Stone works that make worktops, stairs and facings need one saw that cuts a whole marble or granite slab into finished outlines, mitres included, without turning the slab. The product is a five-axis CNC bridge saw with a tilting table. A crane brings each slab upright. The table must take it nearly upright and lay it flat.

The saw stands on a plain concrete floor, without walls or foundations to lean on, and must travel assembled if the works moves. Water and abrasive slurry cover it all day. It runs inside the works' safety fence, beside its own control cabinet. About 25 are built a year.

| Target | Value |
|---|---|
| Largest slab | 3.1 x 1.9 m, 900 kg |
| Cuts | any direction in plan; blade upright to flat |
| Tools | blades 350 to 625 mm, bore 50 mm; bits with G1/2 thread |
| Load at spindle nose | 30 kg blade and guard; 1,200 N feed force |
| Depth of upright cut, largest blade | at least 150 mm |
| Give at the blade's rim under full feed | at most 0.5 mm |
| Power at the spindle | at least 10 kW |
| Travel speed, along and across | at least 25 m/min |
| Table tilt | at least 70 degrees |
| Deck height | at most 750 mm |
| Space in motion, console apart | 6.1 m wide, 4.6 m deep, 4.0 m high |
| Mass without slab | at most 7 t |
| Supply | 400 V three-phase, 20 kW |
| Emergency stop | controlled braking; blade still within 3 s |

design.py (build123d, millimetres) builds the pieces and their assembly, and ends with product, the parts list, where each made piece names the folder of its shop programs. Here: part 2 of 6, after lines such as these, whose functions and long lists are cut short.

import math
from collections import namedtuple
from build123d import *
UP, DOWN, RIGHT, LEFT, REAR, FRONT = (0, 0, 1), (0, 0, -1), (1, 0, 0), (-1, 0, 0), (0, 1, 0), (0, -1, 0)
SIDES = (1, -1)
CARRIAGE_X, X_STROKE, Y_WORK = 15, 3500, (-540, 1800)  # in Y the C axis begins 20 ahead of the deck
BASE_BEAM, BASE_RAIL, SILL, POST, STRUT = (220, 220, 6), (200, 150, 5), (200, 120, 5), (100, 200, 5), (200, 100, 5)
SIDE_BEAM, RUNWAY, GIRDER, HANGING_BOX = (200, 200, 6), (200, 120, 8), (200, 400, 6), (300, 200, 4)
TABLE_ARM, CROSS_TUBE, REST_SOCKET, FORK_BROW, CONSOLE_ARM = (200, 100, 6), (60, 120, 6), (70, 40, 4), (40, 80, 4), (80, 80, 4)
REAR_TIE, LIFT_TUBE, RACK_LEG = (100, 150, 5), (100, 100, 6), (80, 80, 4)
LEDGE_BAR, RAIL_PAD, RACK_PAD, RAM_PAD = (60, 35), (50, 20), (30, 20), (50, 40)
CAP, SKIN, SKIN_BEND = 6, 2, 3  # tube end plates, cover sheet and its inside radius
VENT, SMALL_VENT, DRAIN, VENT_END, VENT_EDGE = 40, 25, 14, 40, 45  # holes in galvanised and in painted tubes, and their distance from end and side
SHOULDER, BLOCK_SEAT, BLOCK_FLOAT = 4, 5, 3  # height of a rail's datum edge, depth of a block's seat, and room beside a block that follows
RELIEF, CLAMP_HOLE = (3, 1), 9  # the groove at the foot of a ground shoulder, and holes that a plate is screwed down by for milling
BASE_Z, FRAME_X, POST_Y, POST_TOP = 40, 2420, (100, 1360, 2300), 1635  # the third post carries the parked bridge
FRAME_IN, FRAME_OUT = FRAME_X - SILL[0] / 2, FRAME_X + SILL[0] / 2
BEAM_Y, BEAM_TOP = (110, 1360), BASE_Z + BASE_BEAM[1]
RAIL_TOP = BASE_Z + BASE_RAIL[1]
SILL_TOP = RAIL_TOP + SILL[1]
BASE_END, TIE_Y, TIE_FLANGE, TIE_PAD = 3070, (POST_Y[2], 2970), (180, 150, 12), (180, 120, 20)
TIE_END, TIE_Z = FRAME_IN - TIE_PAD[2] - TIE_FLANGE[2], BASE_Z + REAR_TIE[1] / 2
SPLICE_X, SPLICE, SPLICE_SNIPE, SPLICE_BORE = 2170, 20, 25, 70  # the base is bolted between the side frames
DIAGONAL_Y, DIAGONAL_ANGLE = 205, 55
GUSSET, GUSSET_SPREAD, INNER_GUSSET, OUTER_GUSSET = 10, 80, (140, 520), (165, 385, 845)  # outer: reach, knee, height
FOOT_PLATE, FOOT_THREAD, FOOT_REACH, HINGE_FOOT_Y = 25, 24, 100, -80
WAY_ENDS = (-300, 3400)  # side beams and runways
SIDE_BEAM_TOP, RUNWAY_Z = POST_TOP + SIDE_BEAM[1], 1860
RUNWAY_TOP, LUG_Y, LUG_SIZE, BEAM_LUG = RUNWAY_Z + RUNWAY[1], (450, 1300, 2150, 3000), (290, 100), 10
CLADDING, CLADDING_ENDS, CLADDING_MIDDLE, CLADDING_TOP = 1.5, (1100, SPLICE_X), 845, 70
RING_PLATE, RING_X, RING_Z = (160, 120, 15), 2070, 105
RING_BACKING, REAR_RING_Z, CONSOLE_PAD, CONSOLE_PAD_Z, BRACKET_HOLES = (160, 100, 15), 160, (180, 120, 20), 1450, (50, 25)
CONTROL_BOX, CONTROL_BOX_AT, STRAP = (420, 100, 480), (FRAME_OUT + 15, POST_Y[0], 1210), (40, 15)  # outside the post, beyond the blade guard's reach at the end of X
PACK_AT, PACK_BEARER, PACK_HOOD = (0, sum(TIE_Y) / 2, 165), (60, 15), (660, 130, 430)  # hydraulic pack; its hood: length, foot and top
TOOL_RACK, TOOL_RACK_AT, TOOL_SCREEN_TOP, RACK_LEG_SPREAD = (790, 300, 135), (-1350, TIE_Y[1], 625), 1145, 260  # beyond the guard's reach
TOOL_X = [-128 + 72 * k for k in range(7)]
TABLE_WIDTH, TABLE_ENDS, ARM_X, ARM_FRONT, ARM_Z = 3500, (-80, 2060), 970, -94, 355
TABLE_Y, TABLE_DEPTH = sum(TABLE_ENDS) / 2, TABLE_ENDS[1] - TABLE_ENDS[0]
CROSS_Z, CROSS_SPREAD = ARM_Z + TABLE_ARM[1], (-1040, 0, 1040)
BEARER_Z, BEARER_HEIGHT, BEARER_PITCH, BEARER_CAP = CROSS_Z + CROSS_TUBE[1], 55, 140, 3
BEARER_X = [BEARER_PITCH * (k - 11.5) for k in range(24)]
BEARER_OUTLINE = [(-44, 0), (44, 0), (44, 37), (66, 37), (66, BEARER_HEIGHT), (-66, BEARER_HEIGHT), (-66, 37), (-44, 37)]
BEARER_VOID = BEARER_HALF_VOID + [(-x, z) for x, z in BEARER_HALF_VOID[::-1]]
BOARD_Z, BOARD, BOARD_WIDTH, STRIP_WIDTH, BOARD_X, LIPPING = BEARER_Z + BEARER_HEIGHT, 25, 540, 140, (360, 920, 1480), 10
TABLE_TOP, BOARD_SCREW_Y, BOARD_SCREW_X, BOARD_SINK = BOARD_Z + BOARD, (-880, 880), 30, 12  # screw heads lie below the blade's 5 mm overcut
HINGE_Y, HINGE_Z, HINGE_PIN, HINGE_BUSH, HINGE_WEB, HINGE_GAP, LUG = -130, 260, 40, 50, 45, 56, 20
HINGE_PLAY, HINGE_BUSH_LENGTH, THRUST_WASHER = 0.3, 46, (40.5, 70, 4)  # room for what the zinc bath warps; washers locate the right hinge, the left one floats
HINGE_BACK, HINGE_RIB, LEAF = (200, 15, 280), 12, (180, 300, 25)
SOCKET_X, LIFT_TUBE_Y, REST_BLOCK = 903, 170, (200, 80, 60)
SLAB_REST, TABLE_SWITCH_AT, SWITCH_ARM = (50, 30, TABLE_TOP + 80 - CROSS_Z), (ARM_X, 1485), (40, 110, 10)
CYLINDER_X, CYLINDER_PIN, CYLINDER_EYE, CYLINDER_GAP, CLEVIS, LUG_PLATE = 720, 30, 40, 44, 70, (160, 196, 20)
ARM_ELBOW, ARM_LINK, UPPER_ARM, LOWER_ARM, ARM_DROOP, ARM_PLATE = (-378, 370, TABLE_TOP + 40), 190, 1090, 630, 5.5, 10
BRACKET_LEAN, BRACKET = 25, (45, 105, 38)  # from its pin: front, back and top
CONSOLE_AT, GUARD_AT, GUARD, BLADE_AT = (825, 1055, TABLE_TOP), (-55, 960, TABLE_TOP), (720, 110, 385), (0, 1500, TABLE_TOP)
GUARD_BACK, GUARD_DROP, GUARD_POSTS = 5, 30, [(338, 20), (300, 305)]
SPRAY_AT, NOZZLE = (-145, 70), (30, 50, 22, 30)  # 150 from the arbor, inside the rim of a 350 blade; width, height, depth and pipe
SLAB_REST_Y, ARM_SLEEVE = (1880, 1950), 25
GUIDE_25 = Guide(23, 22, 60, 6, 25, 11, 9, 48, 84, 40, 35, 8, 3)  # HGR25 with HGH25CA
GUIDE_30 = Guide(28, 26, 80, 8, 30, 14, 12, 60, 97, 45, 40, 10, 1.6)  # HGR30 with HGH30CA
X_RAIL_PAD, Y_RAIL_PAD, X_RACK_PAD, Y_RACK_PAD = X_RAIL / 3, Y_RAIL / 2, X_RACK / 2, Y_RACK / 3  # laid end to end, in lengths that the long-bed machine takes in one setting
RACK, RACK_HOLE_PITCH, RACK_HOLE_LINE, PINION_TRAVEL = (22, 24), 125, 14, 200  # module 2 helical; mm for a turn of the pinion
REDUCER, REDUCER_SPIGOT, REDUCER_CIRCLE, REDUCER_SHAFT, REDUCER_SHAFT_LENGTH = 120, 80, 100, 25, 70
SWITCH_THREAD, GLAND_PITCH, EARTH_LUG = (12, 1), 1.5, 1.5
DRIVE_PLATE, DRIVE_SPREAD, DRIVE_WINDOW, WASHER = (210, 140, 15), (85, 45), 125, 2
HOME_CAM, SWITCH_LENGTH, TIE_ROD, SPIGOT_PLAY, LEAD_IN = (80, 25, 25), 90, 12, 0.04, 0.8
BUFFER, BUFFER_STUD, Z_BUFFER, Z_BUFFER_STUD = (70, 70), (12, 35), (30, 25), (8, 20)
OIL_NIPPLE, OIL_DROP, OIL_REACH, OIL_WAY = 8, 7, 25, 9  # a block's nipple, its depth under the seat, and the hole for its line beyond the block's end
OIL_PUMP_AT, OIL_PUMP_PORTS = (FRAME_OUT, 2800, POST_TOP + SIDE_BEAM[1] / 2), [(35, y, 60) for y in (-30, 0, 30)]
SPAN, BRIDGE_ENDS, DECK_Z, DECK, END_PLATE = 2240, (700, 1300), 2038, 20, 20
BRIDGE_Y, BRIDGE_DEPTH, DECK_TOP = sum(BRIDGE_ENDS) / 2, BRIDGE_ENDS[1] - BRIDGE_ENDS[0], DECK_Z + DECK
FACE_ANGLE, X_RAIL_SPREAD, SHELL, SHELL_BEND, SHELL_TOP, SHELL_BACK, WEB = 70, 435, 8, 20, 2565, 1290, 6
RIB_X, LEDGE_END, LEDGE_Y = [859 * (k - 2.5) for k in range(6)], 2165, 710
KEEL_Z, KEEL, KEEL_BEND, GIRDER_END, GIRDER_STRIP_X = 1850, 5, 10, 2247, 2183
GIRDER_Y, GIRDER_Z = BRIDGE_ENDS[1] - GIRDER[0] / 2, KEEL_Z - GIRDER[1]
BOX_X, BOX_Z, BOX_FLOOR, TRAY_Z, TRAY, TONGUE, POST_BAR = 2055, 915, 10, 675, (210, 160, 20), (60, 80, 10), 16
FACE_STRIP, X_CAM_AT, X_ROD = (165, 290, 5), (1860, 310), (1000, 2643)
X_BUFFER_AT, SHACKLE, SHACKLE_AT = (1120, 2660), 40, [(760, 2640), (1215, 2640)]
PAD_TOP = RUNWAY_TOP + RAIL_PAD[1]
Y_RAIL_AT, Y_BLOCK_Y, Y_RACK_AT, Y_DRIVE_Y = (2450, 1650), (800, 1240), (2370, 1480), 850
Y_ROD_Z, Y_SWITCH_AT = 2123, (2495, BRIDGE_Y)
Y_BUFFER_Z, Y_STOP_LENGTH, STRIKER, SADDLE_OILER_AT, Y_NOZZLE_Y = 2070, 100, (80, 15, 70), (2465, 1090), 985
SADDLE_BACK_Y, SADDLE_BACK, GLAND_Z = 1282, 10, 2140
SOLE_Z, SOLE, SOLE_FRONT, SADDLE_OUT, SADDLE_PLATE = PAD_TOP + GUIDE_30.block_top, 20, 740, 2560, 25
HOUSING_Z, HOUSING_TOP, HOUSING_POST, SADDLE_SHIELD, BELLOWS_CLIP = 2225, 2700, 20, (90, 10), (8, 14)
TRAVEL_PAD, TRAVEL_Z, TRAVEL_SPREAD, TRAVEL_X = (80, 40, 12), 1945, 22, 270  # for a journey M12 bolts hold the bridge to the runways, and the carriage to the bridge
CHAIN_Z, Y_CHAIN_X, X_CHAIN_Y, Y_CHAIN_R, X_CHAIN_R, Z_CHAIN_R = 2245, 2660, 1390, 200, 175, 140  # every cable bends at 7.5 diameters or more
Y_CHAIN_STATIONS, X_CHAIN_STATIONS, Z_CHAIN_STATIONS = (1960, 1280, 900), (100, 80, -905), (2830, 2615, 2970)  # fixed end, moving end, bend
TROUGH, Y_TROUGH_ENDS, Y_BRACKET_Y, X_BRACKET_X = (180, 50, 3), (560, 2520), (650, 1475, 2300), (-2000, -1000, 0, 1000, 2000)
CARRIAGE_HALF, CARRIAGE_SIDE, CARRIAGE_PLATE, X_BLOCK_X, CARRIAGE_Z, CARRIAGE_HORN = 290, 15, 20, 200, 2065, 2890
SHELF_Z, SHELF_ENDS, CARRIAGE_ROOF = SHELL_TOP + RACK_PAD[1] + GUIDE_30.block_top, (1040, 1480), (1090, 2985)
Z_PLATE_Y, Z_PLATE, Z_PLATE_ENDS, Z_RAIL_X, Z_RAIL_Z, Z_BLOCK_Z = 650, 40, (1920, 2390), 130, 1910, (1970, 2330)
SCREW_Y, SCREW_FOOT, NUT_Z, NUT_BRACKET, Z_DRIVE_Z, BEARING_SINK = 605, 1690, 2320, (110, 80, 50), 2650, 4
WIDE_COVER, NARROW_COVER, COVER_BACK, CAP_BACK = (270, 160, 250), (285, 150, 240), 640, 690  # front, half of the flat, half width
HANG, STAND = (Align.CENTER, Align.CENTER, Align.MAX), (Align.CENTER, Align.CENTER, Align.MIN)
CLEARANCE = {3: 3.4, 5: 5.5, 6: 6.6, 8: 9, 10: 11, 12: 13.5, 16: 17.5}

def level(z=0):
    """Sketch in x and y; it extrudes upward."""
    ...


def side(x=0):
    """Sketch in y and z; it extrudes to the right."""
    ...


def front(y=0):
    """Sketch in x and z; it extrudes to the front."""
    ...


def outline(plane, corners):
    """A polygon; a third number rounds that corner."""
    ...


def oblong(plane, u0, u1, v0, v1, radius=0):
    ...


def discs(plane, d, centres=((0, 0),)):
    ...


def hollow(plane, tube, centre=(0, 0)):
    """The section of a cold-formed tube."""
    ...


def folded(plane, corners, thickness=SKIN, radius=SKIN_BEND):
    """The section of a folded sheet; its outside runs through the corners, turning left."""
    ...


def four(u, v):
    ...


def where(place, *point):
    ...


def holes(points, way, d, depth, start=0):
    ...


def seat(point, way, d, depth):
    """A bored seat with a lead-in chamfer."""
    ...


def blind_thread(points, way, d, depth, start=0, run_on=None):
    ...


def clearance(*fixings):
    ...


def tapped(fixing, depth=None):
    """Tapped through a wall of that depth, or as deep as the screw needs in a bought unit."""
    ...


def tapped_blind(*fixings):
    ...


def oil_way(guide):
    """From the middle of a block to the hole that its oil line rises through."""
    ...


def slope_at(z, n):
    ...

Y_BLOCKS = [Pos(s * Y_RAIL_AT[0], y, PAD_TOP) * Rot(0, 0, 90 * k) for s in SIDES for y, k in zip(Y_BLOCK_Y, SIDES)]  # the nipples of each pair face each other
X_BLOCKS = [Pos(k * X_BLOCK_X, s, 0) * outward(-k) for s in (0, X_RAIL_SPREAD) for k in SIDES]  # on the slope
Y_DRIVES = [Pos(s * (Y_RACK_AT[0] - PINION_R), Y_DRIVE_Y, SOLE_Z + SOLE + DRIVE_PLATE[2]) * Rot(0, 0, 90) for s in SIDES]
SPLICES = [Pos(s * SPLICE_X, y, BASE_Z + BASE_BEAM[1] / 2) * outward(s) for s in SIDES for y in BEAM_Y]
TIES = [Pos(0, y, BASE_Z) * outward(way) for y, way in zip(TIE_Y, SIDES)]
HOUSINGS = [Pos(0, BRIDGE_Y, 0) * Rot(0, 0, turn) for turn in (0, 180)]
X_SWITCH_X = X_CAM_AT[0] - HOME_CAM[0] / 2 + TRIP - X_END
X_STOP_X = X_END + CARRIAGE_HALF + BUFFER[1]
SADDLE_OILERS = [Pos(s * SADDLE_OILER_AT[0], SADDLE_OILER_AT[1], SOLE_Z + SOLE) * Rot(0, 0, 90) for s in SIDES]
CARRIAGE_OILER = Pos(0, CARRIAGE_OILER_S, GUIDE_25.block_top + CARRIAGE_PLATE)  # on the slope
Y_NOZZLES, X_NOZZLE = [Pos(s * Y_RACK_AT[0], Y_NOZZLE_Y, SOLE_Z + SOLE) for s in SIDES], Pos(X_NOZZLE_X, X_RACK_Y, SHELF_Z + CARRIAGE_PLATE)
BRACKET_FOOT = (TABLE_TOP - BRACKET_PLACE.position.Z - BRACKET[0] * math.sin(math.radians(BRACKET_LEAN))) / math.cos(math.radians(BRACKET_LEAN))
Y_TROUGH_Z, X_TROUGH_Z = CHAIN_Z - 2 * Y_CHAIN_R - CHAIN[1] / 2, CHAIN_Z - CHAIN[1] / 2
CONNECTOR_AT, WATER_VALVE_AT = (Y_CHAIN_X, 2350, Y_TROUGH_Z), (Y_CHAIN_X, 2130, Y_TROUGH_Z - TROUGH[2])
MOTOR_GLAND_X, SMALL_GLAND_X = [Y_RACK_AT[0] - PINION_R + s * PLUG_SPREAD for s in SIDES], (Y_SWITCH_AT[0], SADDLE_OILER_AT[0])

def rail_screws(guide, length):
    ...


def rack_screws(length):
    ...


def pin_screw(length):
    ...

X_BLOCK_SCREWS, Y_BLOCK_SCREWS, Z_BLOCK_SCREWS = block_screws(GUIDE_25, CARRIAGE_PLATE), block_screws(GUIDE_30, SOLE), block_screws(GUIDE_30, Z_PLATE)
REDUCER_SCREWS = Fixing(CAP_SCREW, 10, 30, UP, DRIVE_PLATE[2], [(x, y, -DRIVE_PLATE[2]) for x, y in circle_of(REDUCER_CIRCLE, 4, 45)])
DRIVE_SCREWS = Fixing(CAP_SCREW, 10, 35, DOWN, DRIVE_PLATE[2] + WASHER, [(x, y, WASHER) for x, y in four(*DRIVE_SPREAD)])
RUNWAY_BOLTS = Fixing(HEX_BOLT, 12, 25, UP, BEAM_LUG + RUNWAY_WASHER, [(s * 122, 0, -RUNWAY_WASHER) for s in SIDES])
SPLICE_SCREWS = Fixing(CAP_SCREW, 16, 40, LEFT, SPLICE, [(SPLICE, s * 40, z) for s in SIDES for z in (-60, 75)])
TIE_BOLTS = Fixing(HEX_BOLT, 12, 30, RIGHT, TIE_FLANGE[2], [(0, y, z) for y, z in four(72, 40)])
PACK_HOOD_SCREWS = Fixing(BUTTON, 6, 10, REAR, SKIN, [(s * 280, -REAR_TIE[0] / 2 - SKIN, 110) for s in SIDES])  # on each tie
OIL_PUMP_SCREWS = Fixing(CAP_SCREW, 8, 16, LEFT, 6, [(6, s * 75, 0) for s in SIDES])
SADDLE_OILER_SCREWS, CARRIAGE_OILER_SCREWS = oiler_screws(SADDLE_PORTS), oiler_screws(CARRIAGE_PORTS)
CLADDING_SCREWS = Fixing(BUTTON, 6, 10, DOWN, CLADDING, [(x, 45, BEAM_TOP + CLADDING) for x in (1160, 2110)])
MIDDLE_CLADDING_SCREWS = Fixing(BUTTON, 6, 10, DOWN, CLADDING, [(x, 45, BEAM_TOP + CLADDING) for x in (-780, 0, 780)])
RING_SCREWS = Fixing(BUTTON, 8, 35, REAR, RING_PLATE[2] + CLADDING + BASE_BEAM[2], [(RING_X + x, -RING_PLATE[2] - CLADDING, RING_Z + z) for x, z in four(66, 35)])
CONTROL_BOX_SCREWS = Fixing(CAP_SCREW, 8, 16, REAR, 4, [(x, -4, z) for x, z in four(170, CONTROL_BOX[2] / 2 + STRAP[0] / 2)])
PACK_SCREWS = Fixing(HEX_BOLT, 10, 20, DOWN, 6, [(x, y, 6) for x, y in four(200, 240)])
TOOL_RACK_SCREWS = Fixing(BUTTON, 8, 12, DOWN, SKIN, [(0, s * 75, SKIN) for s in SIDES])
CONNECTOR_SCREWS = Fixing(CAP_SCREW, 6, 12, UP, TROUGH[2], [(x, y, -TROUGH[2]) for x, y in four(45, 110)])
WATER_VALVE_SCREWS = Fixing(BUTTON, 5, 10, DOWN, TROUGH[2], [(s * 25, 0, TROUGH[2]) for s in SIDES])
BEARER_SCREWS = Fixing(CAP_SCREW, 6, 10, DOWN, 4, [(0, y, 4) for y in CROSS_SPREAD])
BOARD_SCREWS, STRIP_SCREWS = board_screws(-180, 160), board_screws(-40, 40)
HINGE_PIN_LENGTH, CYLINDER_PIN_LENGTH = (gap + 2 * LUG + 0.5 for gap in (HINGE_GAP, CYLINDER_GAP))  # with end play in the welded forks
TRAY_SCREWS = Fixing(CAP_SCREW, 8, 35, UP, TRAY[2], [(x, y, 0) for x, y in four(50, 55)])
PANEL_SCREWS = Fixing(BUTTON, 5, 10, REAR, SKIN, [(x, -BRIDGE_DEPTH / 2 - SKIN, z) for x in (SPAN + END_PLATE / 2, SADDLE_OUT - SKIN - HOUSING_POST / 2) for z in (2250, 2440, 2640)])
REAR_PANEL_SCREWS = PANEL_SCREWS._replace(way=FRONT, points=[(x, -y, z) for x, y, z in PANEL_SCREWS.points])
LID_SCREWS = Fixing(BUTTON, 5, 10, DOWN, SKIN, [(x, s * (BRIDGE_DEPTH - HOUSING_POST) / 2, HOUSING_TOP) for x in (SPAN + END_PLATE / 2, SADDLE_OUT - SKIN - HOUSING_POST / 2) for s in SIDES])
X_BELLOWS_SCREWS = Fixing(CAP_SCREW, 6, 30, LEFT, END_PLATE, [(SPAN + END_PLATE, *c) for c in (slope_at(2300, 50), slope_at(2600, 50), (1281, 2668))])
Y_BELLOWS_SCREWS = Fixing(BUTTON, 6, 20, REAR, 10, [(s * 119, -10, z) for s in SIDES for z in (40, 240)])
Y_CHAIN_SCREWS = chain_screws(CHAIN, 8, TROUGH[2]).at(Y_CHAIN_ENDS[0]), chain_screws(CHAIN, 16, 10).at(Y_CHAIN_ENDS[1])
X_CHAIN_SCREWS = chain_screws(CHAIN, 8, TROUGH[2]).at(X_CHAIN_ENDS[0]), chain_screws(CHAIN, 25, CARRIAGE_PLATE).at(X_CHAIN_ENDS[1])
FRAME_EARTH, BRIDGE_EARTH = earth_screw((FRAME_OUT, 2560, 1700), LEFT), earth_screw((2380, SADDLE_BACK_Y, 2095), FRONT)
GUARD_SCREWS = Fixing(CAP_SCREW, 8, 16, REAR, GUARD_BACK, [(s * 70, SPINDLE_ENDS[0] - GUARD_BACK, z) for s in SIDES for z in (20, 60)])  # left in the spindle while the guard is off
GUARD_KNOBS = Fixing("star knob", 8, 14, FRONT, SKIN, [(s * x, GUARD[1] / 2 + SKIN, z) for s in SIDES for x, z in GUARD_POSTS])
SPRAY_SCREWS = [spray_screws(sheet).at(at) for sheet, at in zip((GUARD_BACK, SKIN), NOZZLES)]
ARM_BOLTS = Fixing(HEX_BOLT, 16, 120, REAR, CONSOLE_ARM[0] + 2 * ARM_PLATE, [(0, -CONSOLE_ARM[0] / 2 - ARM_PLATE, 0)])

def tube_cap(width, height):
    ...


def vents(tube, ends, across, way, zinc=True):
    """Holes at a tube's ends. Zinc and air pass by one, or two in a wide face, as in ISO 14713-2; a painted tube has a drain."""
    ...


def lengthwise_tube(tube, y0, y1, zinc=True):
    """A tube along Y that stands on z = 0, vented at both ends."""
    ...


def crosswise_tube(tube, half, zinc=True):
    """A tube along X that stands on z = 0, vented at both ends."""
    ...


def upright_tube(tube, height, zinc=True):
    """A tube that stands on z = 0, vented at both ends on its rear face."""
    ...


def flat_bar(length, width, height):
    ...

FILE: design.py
def strut(length, start, end):
    """A tube along Y whose ends are mitred at these angles through its axis."""
    lean = lambda angle: STRUT[1] * math.tan(math.radians(angle))
    with BuildPart() as tube:
        extrude(hollow(front(length + 200), STRUT), length + 400)
        extrude(outline(side(), [(-lean(start), -STRUT[1]), (length - lean(end), -STRUT[1]), (length + lean(end), STRUT[1]), (lean(start), STRUT[1])]), STRUT[0], both=True, mode=Mode.INTERSECT)
        vents(STRUT, [(0, y, -STRUT[1] / 2) for y in (2 * VENT_END, length - VENT_END)], RIGHT, UP)
    return tube.part


def make_base_beam():
    with BuildPart() as beam:
        extrude(hollow(side(), BASE_BEAM, (BEAM_Y[0], BASE_Z + BASE_BEAM[1] / 2)), SPLICE_X, both=True)
        vents(BASE_BEAM, [(s * (SPLICE_X - SPLICE - VENT_END), BEAM_Y[0], BASE_Z) for s in SIDES], REAR, UP)
        for screws in (CLADDING_SCREWS, CLADDING_SCREWS.mirrored(), MIDDLE_CLADDING_SCREWS):
            tapped(screws, BASE_BEAM[2])
        clearance(RING_SCREWS, RING_SCREWS.mirrored())
    return beam.part


def make_beam_stub():
    """The end of a base beam, which is part of the side frame; x runs outward from the splice."""
    with BuildPart() as stub:
        extrude(hollow(side(), BASE_BEAM), FRAME_IN - SPLICE_X)
        vents(BASE_BEAM, [(FRAME_IN - SPLICE_X - VENT_END, 0, -BASE_BEAM[1] / 2)], REAR, UP)
    return stub.part


def splice_plate(x):
    """Lies inside a tube's end; zinc passes its bore and its snipes"""
    half = BASE_BEAM[0] / 2 - BASE_BEAM[2]
    with BuildPart() as plate:
        extrude(outline(side(x), [c for a, b in four(1, 1) for c in ((a * half, b * (half - SPLICE_SNIPE)), (a * (half - SPLICE_SNIPE), b * half))[::a * b]]), SPLICE)
        holes([(x, 0, 0)], RIGHT, SPLICE_BORE, SPLICE)
    return plate.part


def make_stub_plate():
    with BuildPart() as plate:
        add(splice_plate(0))
        clearance(SPLICE_SCREWS)
    return plate.part


def make_beam_plate():
    with BuildPart() as plate:
        add(splice_plate(-SPLICE))
        tapped(SPLICE_SCREWS, SPLICE)
    return plate.part


def make_ring_backing():
    """Lies inside the base beam, and takes the screws of a lashing ring"""
    width, height, thickness = RING_BACKING
    with BuildPart() as plate:
        extrude(oblong(front(BASE_BEAM[2] + thickness), -width / 2, width / 2, -height / 2, height / 2, 5), thickness)
        tapped(RING_SCREWS.at(Pos(-RING_X, 0, -RING_Z)), thickness)
    return plate.part


def make_base_tie():
    """Closes the cylinders' thrust between the two base beams"""
    return lengthwise_tube(POST, BEAM_Y[0] + BASE_BEAM[0] / 2, BEAM_Y[1] - BASE_BEAM[0] / 2)


def splice_ways(tube, z):
    """The splice screws go in through both walls of the tube that stands at z"""
    points = [(tube[0] / 2, y, height - z) for _, y, height in SPLICE_SCREWS.at(*SPLICES[:2]).points if z < height < z + tube[1]]
    holes(points, LEFT, VENT, tube[0])


def make_base_rail():
    """The sill drains through it."""
    with BuildPart() as rail:
        add(lengthwise_tube(BASE_RAIL, CAP, BASE_END))
        vents(BASE_RAIL, [(0, y, BASE_RAIL[1]) for y in (CAP + VENT_END, BASE_END - VENT_END)], RIGHT, DOWN)
        splice_ways(BASE_RAIL, BASE_Z)
    return rail.part


def make_sill():
    """Closed on top, and drained at its floor. It runs on to the rear ties."""
    with BuildPart() as sill:
        add(lengthwise_tube(SILL, CAP, BASE_END))
        splice_ways(SILL, RAIL_TOP)
    return sill.part


def make_rear_tie():
    with BuildPart() as tie:
        add(crosswise_tube(REAR_TIE, TIE_END))
        tapped(PACK_HOOD_SCREWS, REAR_TIE[2])
    return tie.part


def make_tie_flange():
    width, height, thickness = TIE_FLANGE
    with BuildPart() as plate:
        extrude(oblong(side(), -width / 2, width / 2, -height / 2, height / 2, 10), thickness)
        clearance(TIE_BOLTS)
    return plate.part


def make_tie_pad():
    width, height, thickness = TIE_PAD
    with BuildPart() as plate:
        extrude(oblong(side(TIE_FLANGE[2]), -width / 2, width / 2, -height / 2, height / 2, 5), thickness)
        tapped(TIE_BOLTS, thickness)
    return plate.part


def make_base_cap():
    return tube_cap(SILL[0], SILL_TOP - BASE_Z)


def make_post():
    return upright_tube(POST, POST_TOP - SILL_TOP)


def make_diagonal():
    return strut((POST_TOP - SILL_TOP) / math.sin(math.radians(DIAGONAL_ANGLE)), DIAGONAL_ANGLE - 90, DIAGONAL_ANGLE - 90)


def make_inner_gusset():
    reach, height = INNER_GUSSET
    with BuildPart() as gusset:
        extrude(outline(front(), [(0, 0), (0, height), (-8, height), (-reach, 8), (-reach, 0)]), GUSSET / 2, both=True)
    return gusset.part


def make_outer_gusset():
    reach, knee, height = OUTER_GUSSET
    with BuildPart() as gusset:
        extrude(outline(front(), [(0, 0), (reach, 0), (reach, knee), (30, height), (0, height)]), GUSSET / 2, both=True)
    return gusset.part


def make_foot_gusset():
    reach, height = OUTER_GUSSET[0], BASE_BEAM[1] - 2 * BASE_BEAM[2] - FOOT_PLATE
    with BuildPart() as gusset:
        extrude(outline(front(), [(0, 0), (reach, 0), (reach, 20), (20, height), (0, height)]), GUSSET / 2, both=True)
    return gusset.part


def make_console_pad():
    """Takes the console arm's bracket when the saw is set up"""
    width, height, thickness = CONSOLE_PAD
    with BuildPart() as plate:
        extrude(oblong(side(-thickness), -width / 2, width / 2, -height / 2, height / 2, 5), thickness)
        holes([(0, y, z) for y, z in four(*BRACKET_HOLES)], LEFT, 12, thickness)
    return plate.part


def make_foot_plate():
    with BuildPart() as plate:
        extrude(oblong(level(), 0, OUTER_GUSSET[0] + 10, -100, 100), FOOT_PLATE)
        holes([(FOOT_REACH, 0, 0)], UP, FOOT_THREAD, FOOT_PLATE)
    return plate.part


def make_side_beam():
    with BuildPart() as beam:
        add(lengthwise_tube(SIDE_BEAM, *WAY_ENDS))
        for screws in (FRAME_EARTH, OIL_PUMP_SCREWS.at(Pos(*OIL_PUMP_AT))):
            tapped(screws.at(Pos(-FRAME_X, 0, -POST_TOP)), SIDE_BEAM[2])
    return beam.part


def make_beam_cap():
    return tube_cap(*SIDE_BEAM[:2])


def make_beam_lug():
    """Its slots let the two runways be set parallel."""
    with BuildPart() as lug:
        extrude(oblong(level(), -LUG_SIZE[0] / 2, LUG_SIZE[0] / 2, -LUG_SIZE[1] / 2, LUG_SIZE[1] / 2, 10), BEAM_LUG)
        with BuildSketch():
            with Locations(*[p[:2] for p in RUNWAY_BOLTS.points]):
                SlotOverall(22, CLEARANCE[RUNWAY_BOLTS.d])
        extrude(amount=BEAM_LUG, mode=Mode.SUBTRACT)
    return lug.part


def make_runway_lug():
    thickness = RUNWAY_Z - SIDE_BEAM_TOP - BEAM_LUG
    with BuildPart() as lug:
        extrude(oblong(level(BEAM_LUG), -LUG_SIZE[0] / 2, LUG_SIZE[0] / 2, -LUG_SIZE[1] / 2, LUG_SIZE[1] / 2, 10), thickness)
        tapped(RUNWAY_BOLTS, thickness)
    return lug.part


def make_runway():
    return lengthwise_tube(RUNWAY, *WAY_ENDS, zinc=False)


def make_runway_end():
    with BuildPart() as plate:
        extrude(oblong(front(), -135, 135, 0, 295, 15), Y_BELLOWS_SCREWS.grip)
        clearance(Y_BELLOWS_SCREWS)
        holes([(0, 0, Y_ROD_Z - RUNWAY_Z)], FRONT, CLEARANCE[TIE_ROD], Y_BELLOWS_SCREWS.grip)
    return plate.part


def pad(bar, length, screws, shoulder, y=0):
    """The seat of a rail or rack at z = 0, and the shoulder that lines it up. After welding both are roughed out, and then ground in one setting with all others of the axis."""
    edges, (width, depth) = (y - bar[0] / 2, y + bar[0] / 2), RELIEF
    with BuildPart() as strip:
        extrude(oblong(side(), *edges, -bar[1], SHOULDER), length / 2, both=True)
        extrude(oblong(side(), *sorted((shoulder, edges[shoulder < y])), 0, SHOULDER), length / 2, both=True, mode=Mode.SUBTRACT)
        extrude(oblong(side(), *sorted((shoulder, shoulder + math.copysign(width, y - shoulder))), -depth, 0), length / 2, both=True, mode=Mode.SUBTRACT)
        if bar[1] > 3 * screws.d + 10:
            tapped_blind(screws)
        else:
            tapped(screws, bar[1])
    return strip.part


def make_y_rail_pad():
    return pad(RAIL_PAD, Y_RAIL_PAD, rail_screws(GUIDE_30, Y_RAIL_PAD), -GUIDE_30.width / 2)


def make_y_rack_pad():
    return pad(RACK_PAD, Y_RACK_PAD, rack_screws(Y_RACK_PAD), RACK[0], RACK_HOLE_LINE + 2)


def make_y_stop():
    """It carries a buffer on its face at y = 0, and bears the blow of the coasting bridge"""
    z, (d, stud) = Y_BUFFER_Z - RUNWAY_TOP, BUFFER_STUD
    with BuildPart() as block:
        extrude(oblong(front(), -BUFFER[0] / 2, BUFFER[0] / 2, 0, z + BUFFER[0] / 2), Y_STOP_LENGTH)
        blind_thread([(0, 0, z)], FRONT, d, stud + 3)
    return block.part


def make_home_cam():
    return flat_bar(*HOME_CAM)


def make_travel_pad():
    """Takes the bolts that hold a saddle to its runway for a journey"""
    width, height, thickness = TRAVEL_PAD
    with BuildPart() as plate:
        extrude(oblong(side(), -width / 2, width / 2, -height / 2, height / 2, 5), thickness)
        holes([(thickness, s * TRAVEL_SPREAD, 0) for s in SIDES], LEFT, 12, thickness)
    return plate.part


def cladding(x0, x1, *fixings):
    with BuildPart() as sheet:
        extrude(folded(side(x0), [(CLADDING_TOP, BEAM_TOP + CLADDING), (-CLADDING, BEAM_TOP + CLADDING), (-CLADDING, BASE_Z)], CLADDING, 2 * BASE_BEAM[2]), x1 - x0)
        clearance(*fixings)
    return sheet.part


def make_right_cladding():
    return cladding(*CLADDING_ENDS, CLADDING_SCREWS, RING_SCREWS)


def make_left_cladding():
    with BuildPart() as sheet:
        add(make_right_cladding())
        mirror(about=Plane.YZ, mode=Mode.REPLACE)
    return sheet.part


def make_middle_cladding():
    return cladding(-CLADDING_MIDDLE, CLADDING_MIDDLE, MIDDLE_CLADDING_SCREWS)


def make_ring_plate():
    width, height, thickness = RING_PLATE
    with BuildPart() as plate:
        extrude(oblong(front(-CLADDING), -width / 2, width / 2, -height / 2, height / 2, 5), thickness)
        clearance(RING_SCREWS.at(Pos(-RING_X, 0, -RING_Z)))
    return plate.part


def make_box_strap():
    z = CONTROL_BOX_SCREWS.points[0][2]
    with BuildPart() as strap:
        extrude(oblong(side(), 0, STRAP[1], -STRAP[0] / 2, STRAP[0] / 2), CONTROL_BOX[0] / 2, both=True)
        tapped(CONTROL_BOX_SCREWS.at(Pos(0, 0, -z)), STRAP[1])
    return strap.part


def make_pack_bearer():
    """Carries the hydraulic pack between the two ties, behind the table"""
    with BuildPart() as bar:
        Box(PACK_BEARER[0], TIE_Y[1] - TIE_Y[0] - REAR_TIE[0], PACK_BEARER[1], align=HANG)
        tapped(PACK_SCREWS.at(Pos(-PACK_SCREWS.points[0][0], 0, 0)), PACK_BEARER[1])
    return bar.part


def make_pack_hood():
    """Keeps the slurry off the pack; air, hoses and cables pass its open ends"""
    (length, foot, top), reach = PACK_HOOD, REAR_TIE[0] / 2 + SKIN
    y0, y1 = TIE_Y[0] - reach, TIE_Y[1] + reach
    with BuildPart() as hood:
        extrude(folded(side(), [(y1, foot), (y1, top), (y0, top), (y0, foot)]), length / 2, both=True)
        clearance(*[PACK_HOOD_SCREWS.at(at) for at in TIES])
    return hood.part


def make_trough_bracket():
    with BuildPart() as bracket:
        extrude(outline(front(), [(0, 0), (0, -120), (20, -120), (220, -20), (220, 0)]), 4, both=True)
        extrude(oblong(front(), 34, 64, -74, -16, 8), 4, both=True, mode=Mode.SUBTRACT)  # carries the left saddle's cables
    return bracket.part


def trough_section(plane, middle, z):
    width, height, sheet = TROUGH
    return folded(plane, [(middle - width / 2, z + height), (middle - width / 2, z - sheet), (middle + width / 2, z - sheet), (middle + width / 2, z + height)], sheet, 4)


def make_y_trough():
    with BuildPart() as trough:
        extrude(trough_section(front(Y_TROUGH_ENDS[1]), Y_CHAIN_X, Y_TROUGH_Z), Y_TROUGH_ENDS[1] - Y_TROUGH_ENDS[0])
        clearance(Y_CHAIN_SCREWS[0], CONNECTOR_SCREWS.at(Pos(*CONNECTOR_AT)), WATER_VALVE_SCREWS.at(Pos(*WATER_VALVE_AT)))
    return trough.part


# ================================================================ tool rack
def make_rack_leg():
    return upright_tube(RACK_LEG, TOOL_RACK_AT[2] - 10 - RAIL_TOP)


def make_rack_leg_plate():
    with BuildPart() as plate:
        extrude(oblong(level(-10), -55, 55, -95, 95, 10), 10)
        tapped(TOOL_RACK_SCREWS, 10)
    return plate.part


def make_tool_tray():
    x, y, height = TOOL_RACK[0] / 2, TOOL_RACK[1] / 2, TOOL_RACK[2]
    relief = SKIN + SKIN_BEND + 1
    with BuildPart() as tray:
        extrude(folded(side(), [(-y, height), (-y, 0), (y, 0), (y, height)]), x - relief, both=True)
        extrude(folded(front(), [(-x, height), (-x, 0), (x, 0), (x, height)]), y - relief, both=True)
        clearance(TOOL_RACK_SCREWS.at(*[Pos(s * RACK_LEG_SPREAD, 0, 0) for s in SIDES]))
        holes([(0, 110, 0)], UP, 22, SKIN)  # drain
    return tray.part


def make_tool_bridge():
    top = TOOL_RACK[2]
    with BuildPart() as bridge:
        extrude(folded(side(), [(50, top - 45), (50, top), (-50, top), (-50, top - 45)]), TOOL_RACK[0] / 2 - SKIN, both=True)
        holes([(x, 0, top) for x in TOOL_X], DOWN, 22, SKIN)
    return bridge.part


def make_tool_screen():
    x, y, z0, z1 = TOOL_RACK[0] / 2 + SKIN, TOOL_RACK[1] / 2 + SKIN, TOOL_RACK[2] - 60, TOOL_SCREEN_TOP - TOOL_RACK_AT[2]
    with BuildPart() as screen:
        extrude(folded(level(z0), [(x, -y + 60), (x, y), (-x, y), (-x, -y + 60)]), z1 - z0)
        extrude(outline(side(), [(-y, TOOL_RACK[2]), (-y + 60, TOOL_RACK[2]), (y - 30, TOOL_RACK[2] + 95), (y - 30, z1), (-y, z1)]), x, both=True, mode=Mode.SUBTRACT)
    return screen.part


# ================================================================ table hinges and cylinders
def make_hinge_back():
    width, thickness, height = HINGE_BACK
    with BuildPart() as plate:
        extrude(oblong(front(), -width / 2, width / 2, BASE_Z, BASE_Z + height), thickness)
    return plate.part


def make_hinge_foot():
    with BuildPart() as plate:
        extrude(oblong(level(BASE_Z), -HINGE_BACK[0] / 2, HINGE_BACK[0] / 2, HINGE_Y, -HINGE_BACK[1]), FOOT_PLATE)
        holes([(0, HINGE_FOOT_Y, BASE_Z)], UP, FOOT_THREAD, FOOT_PLATE)
    return plate.part


def make_hinge_rib():
    y, z0, z1 = -HINGE_BACK[1], BASE_Z + FOOT_PLATE, BASE_Z + HINGE_BACK[2]
    with BuildPart() as rib:
        extrude(outline(side(), [(y, z0), (y, z1), (y - 40, z1), (HINGE_Y + 10, z0 + 60), (HINGE_Y + 10, z0)]), HINGE_RIB / 2, both=True)
    return rib.part


def make_hinge_lug():
    y, r = -HINGE_BACK[1], 45
    with BuildPart() as lug:
        extrude(outline(side(), [(y, HINGE_Z - 100), (y, HINGE_Z + r), (HINGE_Y - r, HINGE_Z + r, r - 1), (HINGE_Y - r, HINGE_Z - r, r - 1), (HINGE_Y + 20, HINGE_Z - r, 30)]), LUG / 2, both=True)
        seat((LUG / 2, HINGE_Y, HINGE_Z), LEFT, HINGE_PIN, LUG)
    return lug.part


def make_hinge_leaf():
    width, depth, thickness = LEAF
    with BuildPart() as leaf:
        extrude(oblong(level(ARM_Z - thickness), -width / 2, width / 2, HINGE_Y - 70, HINGE_Y - 70 + depth, 10), thickness)
        holes([(s * (TABLE_ARM[0] / 2 - VENT_EDGE), ARM_FRONT + VENT_END, ARM_Z) for s in SIDES], DOWN, SMALL_VENT, thickness)  # drains, under the arm's vents
    return leaf.part


def make_hinge_web():
    top, r = ARM_Z - LEAF[2], 48
    with BuildPart() as web:
        extrude(outline(side(), [(HINGE_Y - 55, top), (HINGE_Y - r, HINGE_Z - r, 40), (HINGE_Y + r, HINGE_Z - r, 40), (HINGE_Y + 100, top)]), HINGE_WEB / 2, both=True)
        seat((HINGE_WEB / 2, HINGE_Y, HINGE_Z), LEFT, HINGE_BUSH, HINGE_WEB)
    return web.part


def make_hinge_bush():
    outer, inner, half = HINGE_BUSH / 2 + 0.04, HINGE_PIN / 2 + 0.03, HINGE_BUSH_LENGTH / 2  # 0.08 press in the web, which closes the bore to size
    with BuildPart() as bush:
        revolve(outline(Plane.XZ, [(inner + 0.5, -half), (outer - 1, -half), (outer, 1 - half), (outer, half - 1), (outer - 1, half), (inner + 0.5, half), (inner, half - 0.5), (inner, 0.5 - half)]), Axis.Z)
    return bush.part


def pin(d, length, play=SPIGOT_PLAY):
    """A headed pin; a washer screwed against its end keeps it in."""
    r, head, end = (d - play) / 2, d / 2 + 9, -length
    with BuildPart() as body:
        revolve(outline(Plane.XZ, [(0, 12), (head - 1, 12), (head, 11), (head, 0), (r, 0), (r, end + 1), (r - 1, end), (0, end)]), Axis.Z)
        tapped_blind(pin_screw(length))
    return body.part


def make_hinge_pin():
    middle = -LUG - HINGE_GAP / 2
    with BuildPart() as body:
        add(pin(HINGE_PIN, HINGE_PIN_LENGTH, HINGE_PLAY))
        blind_thread([(0, 0, 12)], DOWN, 6, 9, run_on=16 - middle)  # grease, from the nipple to the bush
        holes([(0, HINGE_PIN / 2, middle)], FRONT, 2.5, HINGE_PIN)
    return body.part


def make_cylinder_pin():
    return pin(CYLINDER_PIN, CYLINDER_PIN_LENGTH)


def make_end_washer():
    with BuildPart() as washer:
        extrude(discs(level(-6), 60), 6)
        holes([(0, 0, 0)], DOWN, CLEARANCE[12], 6)
    return washer.part


def make_cylinder_lug():
    with BuildPart() as lug:
        extrude(outline(side(), [(CLEVIS, -38), (CLEVIS, 38), (-38, 38, 37), (-38, -38, 37)]), LUG / 2, both=True)
        seat((LUG / 2, 0, 0), LEFT, CYLINDER_PIN, LUG)
    return lug.part


def make_lug_plate():
    """Spreads a cylinder's thrust to the corners of the rear beam"""
    width, height, thickness = LUG_PLATE
    with BuildPart() as plate:
        extrude(oblong(front(), -width / 2, width / 2, -height / 2, height / 2, 5), thickness)
    return plate.part


def make_switch_arm():
    """Holds the switch that reports the table down"""
    width, length, thickness = SWITCH_ARM
    y = BEAM_Y[1] + REST_BLOCK[1] / 2
    with BuildPart() as arm:
        extrude(oblong(level(-thickness), -width / 2, width / 2, y, y + length), thickness)
        holes([(0, TABLE_SWITCH_AT[1], 0)], DOWN, SWITCH_THREAD[0], thickness)
    return arm.part


def make_rest_block():
    with BuildPart() as block:
        Box(*REST_BLOCK, align=STAND)
        blind_thread([(0, 0, REST_BLOCK[2])], DOWN, 20, 42)
    return block.part


# ================================================================ table
def make_table_arm():
    return lengthwise_tube(TABLE_ARM, ARM_FRONT, TABLE_ENDS[1])


def make_arm_cap():
    return tube_cap(*TABLE_ARM[:2])


def make_lift_tube():
    return crosswise_tube(LIFT_TUBE, ARM_X - TABLE_ARM[0] / 2)


def make_cross_tube():
    with BuildPart() as tube:
        add(crosswise_tube(CROSS_TUBE, TABLE_WIDTH / 2))
        holes([(x, 0, CROSS_TUBE[1]) for x in BEARER_X], DOWN, BEARER_SCREWS.d, CROSS_TUBE[2])
    return tube.part


def make_cross_tube_cap():
    return tube_cap(*CROSS_TUBE[:2])


def make_rest_socket():
    with BuildPart() as socket:
        extrude(hollow(level(), REST_SOCKET), CROSS_TUBE[1])
    return socket.part


def make_slab_rest():
    """Dropped into its socket it stands on the table's arm, 80 above the deck, and holds the slab while the table is up"""
    return flat_bar(*SLAB_REST)


def make_middle_pad():
    return flat_bar(80, 20, CROSS_TUBE[1])

def make_bearer():
    with BuildPart() as bearer:
        extrude(outline(front(TABLE_DEPTH / 2), BEARER_OUTLINE), TABLE_DEPTH - BEARER_CAP)
        extrude(outline(front(TABLE_DEPTH / 2), BEARER_VOID), TABLE_DEPTH, mode=Mode.SUBTRACT)
        clearance(BEARER_SCREWS)
        holes([(0, y, BEARER_HEIGHT) for y in CROSS_SPREAD], DOWN, 13, 5)  # way in for the screws
        holes([(s * BOARD_SCREW_X, y, BEARER_HEIGHT) for s in SIDES for y in BOARD_SCREW_Y], DOWN, BOARD_SCREWS.d, BOARD_SCREWS.length - BOARD_SCREWS.grip)
    return bearer.part


def make_bearer_cap():
    with BuildPart() as cap:
        extrude(outline(front(), BEARER_OUTLINE), BEARER_CAP)
    return cap.part


def deck_board(width, screws):
    with BuildPart() as board:
        extrude(oblong(level(), -width / 2, width / 2, LIPPING - TABLE_DEPTH / 2, TABLE_DEPTH / 2), BOARD)
        clearance(screws)
        holes(screws.points, UP, 12, BOARD_SINK)
    return board.part


def make_right_board():
    return deck_board(BOARD_WIDTH, BOARD_SCREWS)


def make_left_board():
    return deck_board(BOARD_WIDTH, BOARD_SCREWS.mirrored())


def make_middle_board():
    return deck_board(STRIP_WIDTH, STRIP_SCREWS)


def make_lipping():
    return flat_bar(BOARD_WIDTH, LIPPING, BOARD)


def make_middle_lipping():
    return flat_bar(STRIP_WIDTH, LIPPING, BOARD)


# ================================================================ console arm and blade guard
def arm_tube(length, *pins):
    with BuildPart() as tube:
        extrude(hollow(side(-length - 40), CONSOLE_ARM), length + 80)
        holes([(x, CONSOLE_ARM[0] / 2, 0) for x in pins], FRONT, ARM_SLEEVE, CONSOLE_ARM[0])
    return tube.part


def make_arm_sleeve():
    """Takes the squeeze of a pivot bolt, which sets the joint's friction"""
    with BuildPart() as sleeve:
        extrude(discs(level(), ARM_SLEEVE), CONSOLE_ARM[0] / 2, both=True)
        holes([(0, 0, CONSOLE_ARM[0] / 2)], DOWN, CLEARANCE[ARM_BOLTS.d], CONSOLE_ARM[0])
    return sleeve.part


def make_upper_arm():
    return arm_tube(UPPER_ARM, 0, -UPPER_ARM)


def make_lower_arm():
    return arm_tube(LOWER_ARM, 0)


def make_arm_link():
    with BuildPart() as link:
        extrude(oblong(front(), -38, 38, -38, ARM_LINK + 38, 30), ARM_PLATE / 2, both=True)
        holes([(0, ARM_PLATE / 2, z) for z in (0, ARM_LINK)], FRONT, CLEARANCE[ARM_BOLTS.d], ARM_PLATE)
    return link.part


def make_arm_bracket():
    (near, far, top), bottom = BRACKET, BRACKET_FOOT
    with BuildPart() as plate:
        extrude(outline(front(), [(35, -35, 25), (35, top, 25), (-far - 25, top, 15), (-far - 25, bottom), (-near, bottom), (-near, -35, 10)]), ARM_PLATE / 2, both=True)
        holes([(0, ARM_PLATE / 2, 0)], FRONT, CLEARANCE[ARM_BOLTS.d], ARM_PLATE)
    return plate.part


def make_bracket_back():
    """Bolts to the pad behind the right front post when the saw is set up."""
    (_, far, top), bottom = BRACKET, BRACKET_FOOT
    with BuildPart() as plate:
        extrude(oblong(side(-far - 10), -CONSOLE_ARM[0] / 2, CONSOLE_ARM[0] / 2, bottom + 15, top - 15), ARM_PLATE)
        holes([(-far, y, (bottom + top) / 2 + z) for z, y in four(*BRACKET_HOLES)], LEFT, CLEARANCE[12], ARM_PLATE)
    return plate.part


def guard_line():
    half, height = GUARD[0] / 2, GUARD[2]
    return [(half, 0), (half, height - 75), (half - 170, height), (170 - half, height), (-half, height - 75), (-half, 0)]


def make_guard_rim():
    with BuildPart() as rim:
        extrude(folded(front(), guard_line()), GUARD[1] / 2, both=True)
    return rim.part


def guard_plate(y, thickness, screw_points, nozzle_screws):
    line = guard_line()
    with BuildPart() as plate:
        extrude(outline(front(y), [line[0], *[(*c, SKIN + SKIN_BEND) for c in line[1:-1]], line[-1]]), thickness)
        extrude(oblong(front(y), -55, 55, -60, GUARD_DROP + 55, 54), thickness, mode=Mode.SUBTRACT)  # passes over the spindle's nose
        holes([(x, y, z) for x, _, z in screw_points], FRONT, CLEARANCE[8], thickness)
        holes([(SPRAY_AT[0], y, SPRAY_AT[1])], FRONT, 13, thickness)
        clearance(nozzle_screws)
    return plate.part


def make_guard_side():
    """Is screwed to the spindle's face before the flanges go on."""
    return guard_plate(-GUARD[1] / 2, GUARD_BACK, GUARD_SCREWS.at(Pos(0, 0, GUARD_DROP)).points, SPRAY_SCREWS[0])


def make_guard_door():
    """Comes off by four knobs, with the outer nozzle, for a change of blade"""
    return guard_plate(GUARD[1] / 2 + SKIN, SKIN, GUARD_KNOBS.points, SPRAY_SCREWS[1])


def make_guard_post():
    return tapped_post(POST_BAR, GUARD[1], GUARD_KNOBS)


# ================================================================ bridge
def make_deck():
    with BuildPart() as deck:
        extrude(oblong(level(DECK_Z), -SPAN, SPAN, *BRIDGE_ENDS), DECK)
        for x0, x1 in zip(RIB_X, RIB_X[1:]):
            extrude(oblong(level(DECK_Z), x0 + 50, x1 - 50, 830, 1245, 60), DECK, mode=Mode.SUBTRACT)
        blind_thread([(CARRIAGE_X + s * TRAVEL_X, BRIDGE_ENDS[0], DECK_Z + DECK / 2) for s in SIDES], REAR, 12, 24)  # for the carriage's travel bolts
    return deck.part


def make_bridge_shell():
    face = -RAIL_PAD[1]
    foot = slope_at(DECK_TOP + SHELL * math.cos(math.radians(FACE_ANGLE)), face)
    with BuildPart() as shell:
        extrude(folded(side(), [(SHELL_BACK, SHELL_TOP), slope_at(SHELL_TOP, face), foot], SHELL, SHELL_BEND), SPAN, both=True)
    return shell.part


def make_bridge_back():
    with BuildPart() as back:
        extrude(oblong(front(SHELL_BACK), -SPAN, SPAN, DECK_TOP, SHELL_TOP - SHELL), WEB)
        holes([(x, SHELL_BACK, 2450) for x in (-SPAN / 2, SPAN / 2)], FRONT, DRAIN, WEB)
    return back.part


def make_diaphragm():
    face, top, back = -RAIL_PAD[1] - SHELL, SHELL_TOP - SHELL, SHELL_BACK - WEB
    with BuildPart() as plate:
        extrude(outline(side(), [slope_at(DECK_TOP, face), (back, DECK_TOP), (back, top), (*slope_at(top, face), SHELL_BEND + 10)]), WEB / 2, both=True)
        holes([(WEB / 2, 1085, 2300)], LEFT, 260, WEB)
    return plate.part


def make_keel():
    y = LEDGE_Y + LEDGE_BAR[0]
    with BuildPart() as keel:
        extrude(folded(side(), [(y, DECK_Z), (y, KEEL_Z), (BRIDGE_ENDS[1], KEEL_Z), (BRIDGE_ENDS[1], DECK_Z)], KEEL, KEEL_BEND), LEDGE_END - CAP, both=True)
    return keel.part


def make_keel_cap():
    return tube_cap(BRIDGE_ENDS[1] - LEDGE_Y - LEDGE_BAR[0], DECK_Z - KEEL_Z)


def make_ledge_bar():
    return flat_bar(2 * LEDGE_END, *LEDGE_BAR)


def make_ledge_rib():
    return flat_bar(*LEDGE_BAR[::-1], DECK_Z - KEEL_Z - LEDGE_BAR[1])


def make_girder():
    return crosswise_tube(GIRDER, GIRDER_END, zinc=False)


def make_girder_cap():
    return tube_cap(*GIRDER[:2])


def make_girder_strip():
    return flat_bar(35, 10, GIRDER[1] - 20)


def make_hanging_box():
    """Houses an accessory beside the table."""
    return upright_tube(HANGING_BOX, GIRDER_Z - BOX_Z, zinc=False)


def make_box_floor():
    with BuildPart() as floor:
        extrude(oblong(level(), -HANGING_BOX[0] / 2, HANGING_BOX[0] / 2, -HANGING_BOX[1] / 2, HANGING_BOX[1] / 2, 8), BOX_FLOOR)
    return floor.part


def tapped_post(d, length, screws):
    """A round bar under z = 0 that a screw goes into from above."""
    with BuildPart() as post:
        extrude(discs(level(-length), d), length)
        blind_thread([(0, 0, 0)], DOWN, screws.d, screws.thread_depth)
    return post.part


def make_tray_rod():
    return tapped_post(POST_BAR, BOX_Z - BOX_FLOOR - TRAY_Z - TRAY[2], TRAY_SCREWS)


def make_hanging_tray():
    with BuildPart() as tray:
        extrude(oblong(level(), -TRAY[0] / 2, TRAY[0] / 2, -TRAY[1] / 2, TRAY[1] / 2, 15), TRAY[2])
        clearance(TRAY_SCREWS)
    return tray.part


def make_tray_tongue():
    """Stands out from a tray towards the side frame."""
    x, (length, width, thickness) = TRAY[0] / 2, TONGUE
    with BuildPart() as tongue:
        extrude(outline(level(), [(x, -width / 2), (x + length, -width / 2, 10), (x + length, width / 2, 10), (x, width / 2)]), thickness)
    return tongue.part


def make_face_strip():
    return flat_bar(2 * SPAN - 40, FACE_STRIP[1] - FACE_STRIP[0], FACE_STRIP[2])


def make_x_rail_pad():
    return pad(RAIL_PAD, X_RAIL_PAD, rail_screws(GUIDE_25, X_RAIL_PAD), -GUIDE_25.width / 2)


def make_x_rack_pad():
    return pad(RACK_PAD, X_RACK_PAD, rack_screws(X_RACK_PAD), RACK[0], RACK_HOLE_LINE + 2)


def make_x_stop():
    """Stands on the end plate, and carries a buffer on its face at z = 0"""
    d, stud = BUFFER_STUD
    with BuildPart() as bar:
        extrude(discs(level(), BUFFER[0]), SPAN - X_STOP_X, dir=DOWN)
        blind_thread([(0, 0, 0)], DOWN, d, stud + 3)
    return bar.part


def make_x_trough():
    with BuildPart() as trough:
        extrude(trough_section(side(), X_CHAIN_Y, X_TROUGH_Z), X_BRACKET_X[-1] + 50, both=True)
        clearance(X_CHAIN_SCREWS[0])
    return trough.part


def make_end_plate():
    """Closes the bridge, and is the inner wall of saddle and housing."""
    with BuildPart() as plate:
        extrude(oblong(side(SPAN), *BRIDGE_ENDS, PAD_TOP, HOUSING_TOP - SKIN), END_PLATE)
        clearance(X_BELLOWS_SCREWS)
        holes([(SPAN, *X_ROD)], RIGHT, CLEARANCE[TIE_ROD], END_PLATE)
        holes([(SPAN, *at) for at in SHACKLE_AT], RIGHT, SHACKLE, END_PLATE)  # the bridge is lifted by these
        tapped_blind(*[screws.at(HOUSINGS[0]) for screws in (PANEL_SCREWS, REAR_PANEL_SCREWS, LID_SCREWS)])
    return plate.part


def block_seat(middle, guide, datum=0):
    """The two walls of a groove for blocks; the wall on the datum side lies against them."""
    return [middle + s * (guide.block_width / 2 + (0 if s == datum else BLOCK_FLOAT)) for s in (-1, 1)]


Y_SEATS = {1: block_seat(Y_RAIL_AT[0], GUIDE_30, -1), -1: block_seat(Y_RAIL_AT[0], GUIDE_30)}  # the right sole guides the bridge, the left one follows
X_SEATS = [block_seat(0, GUIDE_25, 1), block_seat(X_RAIL_SPREAD, GUIDE_25)]
Z_SEATS = [block_seat(Z_RAIL_X, GUIDE_30, -1), block_seat(-Z_RAIL_X, GUIDE_30)]
NUT_BRACKET_SEAT = (NUT_Z - NUT_BRACKET[2], NUT_Z + 25)


def sole(hand):
    """Sits on two Y blocks, in a groove that is milled after welding, and carries the Y drive"""
    drive, z, thickness = Y_DRIVES[0], SOLE_Z - BLOCK_SEAT, SOLE + BLOCK_SEAT
    with BuildPart() as plate:
        extrude(oblong(level(z), SPAN + END_PLATE, SADDLE_OUT - SADDLE_PLATE, SOLE_FRONT, BRIDGE_ENDS[1]), thickness)
        extrude(oblong(level(z), *Y_SEATS[hand], SOLE_FRONT, BRIDGE_ENDS[1]), BLOCK_SEAT, mode=Mode.SUBTRACT)
        clearance(Y_BLOCK_SCREWS.at(*Y_BLOCKS[:2]))
        tapped(DRIVE_SCREWS.at(drive), thickness)
        holes([where(drive, 0, 0, -DRIVE_PLATE[2])], DOWN, DRIVE_WINDOW, thickness)
        holes([(*Y_SWITCH_AT, z)], UP, SWITCH_THREAD[0], thickness)
        holes([where(at, oil_way(GUIDE_30), 0, GUIDE_30.block_top) for at in Y_BLOCKS[:2]], UP, OIL_WAY, SOLE)
        holes([Y_NOZZLES[0].position], DOWN, 8, thickness)
        tapped_blind(SADDLE_OILER_SCREWS.at(SADDLE_OILERS[0]))
    return plate.part


def make_sole():
    return sole(1)


def make_left_sole():
    with BuildPart() as plate:
        add(sole(-1))
        mirror(about=Plane.YZ, mode=Mode.REPLACE)
    return plate.part


def make_striker():
    """Meets a Y buffer"""
    return flat_bar(*STRIKER)


def make_saddle_cheek():
    with BuildPart() as cheek:
        extrude(oblong(side(SADDLE_OUT - SADDLE_PLATE), -BRIDGE_DEPTH / 2, BRIDGE_DEPTH / 2, SOLE_Z - 15, HOUSING_Z - SADDLE_PLATE), SADDLE_PLATE)
        extrude(oblong(side(SADDLE_OUT - SADDLE_PLATE), -TRAVEL_PAD[0] / 2, TRAVEL_PAD[0] / 2, TRAVEL_Z - TRAVEL_PAD[1] / 2, SOLE_Z), SADDLE_PLATE)  # ear for the travel bolts
        holes([(SADDLE_OUT - SADDLE_PLATE, s * TRAVEL_SPREAD, TRAVEL_Z) for s in SIDES], RIGHT, CLEARANCE[12], SADDLE_PLATE)
    return cheek.part


def make_saddle_back():
    """Closes the saddle behind, and carries its cable glands"""
    with BuildPart() as plate:
        extrude(oblong(front(SADDLE_BACK_Y), SPAN + END_PLATE, SADDLE_OUT - SADDLE_PLATE, SOLE_Z + SOLE, HOUSING_Z - SADDLE_PLATE), SADDLE_BACK)
        holes([(x, SADDLE_BACK_Y, GLAND_Z) for x in MOTOR_GLAND_X], FRONT, 20, SADDLE_BACK)
        holes([(x, SADDLE_BACK_Y, GLAND_Z) for x in SMALL_GLAND_X], FRONT, 12, SADDLE_BACK)
        holes([(FRAME_X, SADDLE_BACK_Y, Y_ROD_Z - 4)], FRONT, 32, SADDLE_BACK)  # the bellows rod passes, with its sag
        tapped(BRIDGE_EARTH, SADDLE_BACK)
    return plate.part


def make_saddle_shield():
    """Stands in front of the Y pinion."""
    return flat_bar(*SADDLE_SHIELD, HOUSING_Z - SADDLE_PLATE - PAD_TOP)


def make_saddle_top():
    x, y = SPAN + END_PLATE, BRIDGE_DEPTH / 2
    with BuildPart() as top:
        extrude(outline(level(HOUSING_Z - SADDLE_PLATE), [(x, -y), (SADDLE_OUT, -y), (SADDLE_OUT, y), (x, y), (x, y - 30), (SADDLE_OUT - 40, y - 30, 20), (SADDLE_OUT - 40, 30 - y, 20), (x, 30 - y)]), SADDLE_PLATE)
        for s in SIDES:  # for the clip that holds a drawn-out Y bellows
            blind_thread([((SPAN + SADDLE_OUT) / 2, s * y, HOUSING_Z - SADDLE_PLATE / 2)], (0, -s, 0), *BELLOWS_CLIP)
    return top.part


def make_housing_post():
    """Its origin is under the lid screw"""
    x, y, _ = LID_SCREWS.points[-1]
    with BuildPart() as post:
        extrude(oblong(level(HOUSING_Z), -HOUSING_POST / 2, HOUSING_POST / 2, -HOUSING_POST / 2, HOUSING_POST / 2), HOUSING_TOP - SKIN - HOUSING_Z)
        tapped(PANEL_SCREWS.at(Pos(-x, -y, 0)), HOUSING_POST)
        tapped_blind(LID_SCREWS.at(Pos(-x, -y, 0)))
    return post.part


def make_housing_panel():
    with BuildPart() as panel:
        extrude(oblong(front(-BRIDGE_DEPTH / 2), SPAN, SADDLE_OUT, HOUSING_Z, HOUSING_TOP, 3), SKIN)
        clearance(PANEL_SCREWS)
    return panel.part


def make_housing_lid():
    with BuildPart() as lid:
        extrude(folded(front(), [(SADDLE_OUT + SKIN_BEND, HOUSING_Z), (SADDLE_OUT + SKIN_BEND, HOUSING_TOP), (SPAN, HOUSING_TOP)]), BRIDGE_DEPTH / 2, both=True)
        clearance(LID_SCREWS)
    return lid.part


def make_chain_shelf():
    """Takes the moving end of the Y chain"""
    screws = Y_CHAIN_SCREWS[1]
    with BuildPart() as shelf:
        extrude(oblong(level(X_TROUGH_Z - screws.grip), SADDLE_OUT, Y_CHAIN_X + 80, Y_CHAIN_STATIONS[1] - 80, Y_CHAIN_STATIONS[1] + 10), screws.grip)
        clearance(screws)
    return shelf.part


def make_drive_plate():
    """Carries a reducer. At a rack its slots set the mesh; on the ram the drive sleeve centres it"""
    length, width, thickness = DRIVE_PLATE
    with BuildPart() as plate:
        extrude(oblong(level(-thickness), -length / 2, length / 2, -width / 2, width / 2, 8), thickness)
        seat((0, 0, 0), DOWN, REDUCER_SPIGOT, thickness)
        clearance(REDUCER_SCREWS)
        with BuildSketch():
            with Locations(*four(*DRIVE_SPREAD)):
                SlotOverall(16, CLEARANCE[DRIVE_SCREWS.d], rotation=90)
        extrude(amount=-thickness, mode=Mode.SUBTRACT)
    return plate.part


# ================================================================ carriage
def make_carriage_back():
    """Lies on the four X blocks, in grooves that are milled after welding"""
    n, thickness = GUIDE_25.block_top - BLOCK_SEAT, CARRIAGE_PLATE + BLOCK_SEAT
    with BuildPart() as plate:
        extrude(oblong(level(n), -CARRIAGE_HALF, CARRIAGE_HALF, -45, X_RAIL_SPREAD + 45), thickness)
        for walls in X_SEATS:
            extrude(oblong(level(n), -CARRIAGE_HALF, CARRIAGE_HALF, *walls), BLOCK_SEAT, mode=Mode.SUBTRACT)
        clearance(X_BLOCK_SCREWS.at(*X_BLOCKS))
        holes([(X_SWITCH_X, X_CAM_AT[1], n)], UP, SWITCH_THREAD[0], thickness)
        holes([(x, X_RAIL_SPREAD / 2 + y, n) for x, y in four(240, 130)], UP, CLAMP_HOLE, thickness)
        holes([where(at, oil_way(GUIDE_25), 0, GUIDE_25.block_top) for at in X_BLOCKS], UP, OIL_WAY, CARRIAGE_PLATE)
        tapped_blind(CARRIAGE_OILER_SCREWS.at(CARRIAGE_OILER))
    return plate.part


def carriage_top_line():
    return [(SHELF_ENDS[1], SHELF_Z + CARRIAGE_PLATE), (SHELF_ENDS[1], CARRIAGE_ROOF[1]), CARRIAGE_ROOF, (CAP_BACK + 10, CARRIAGE_HORN)]
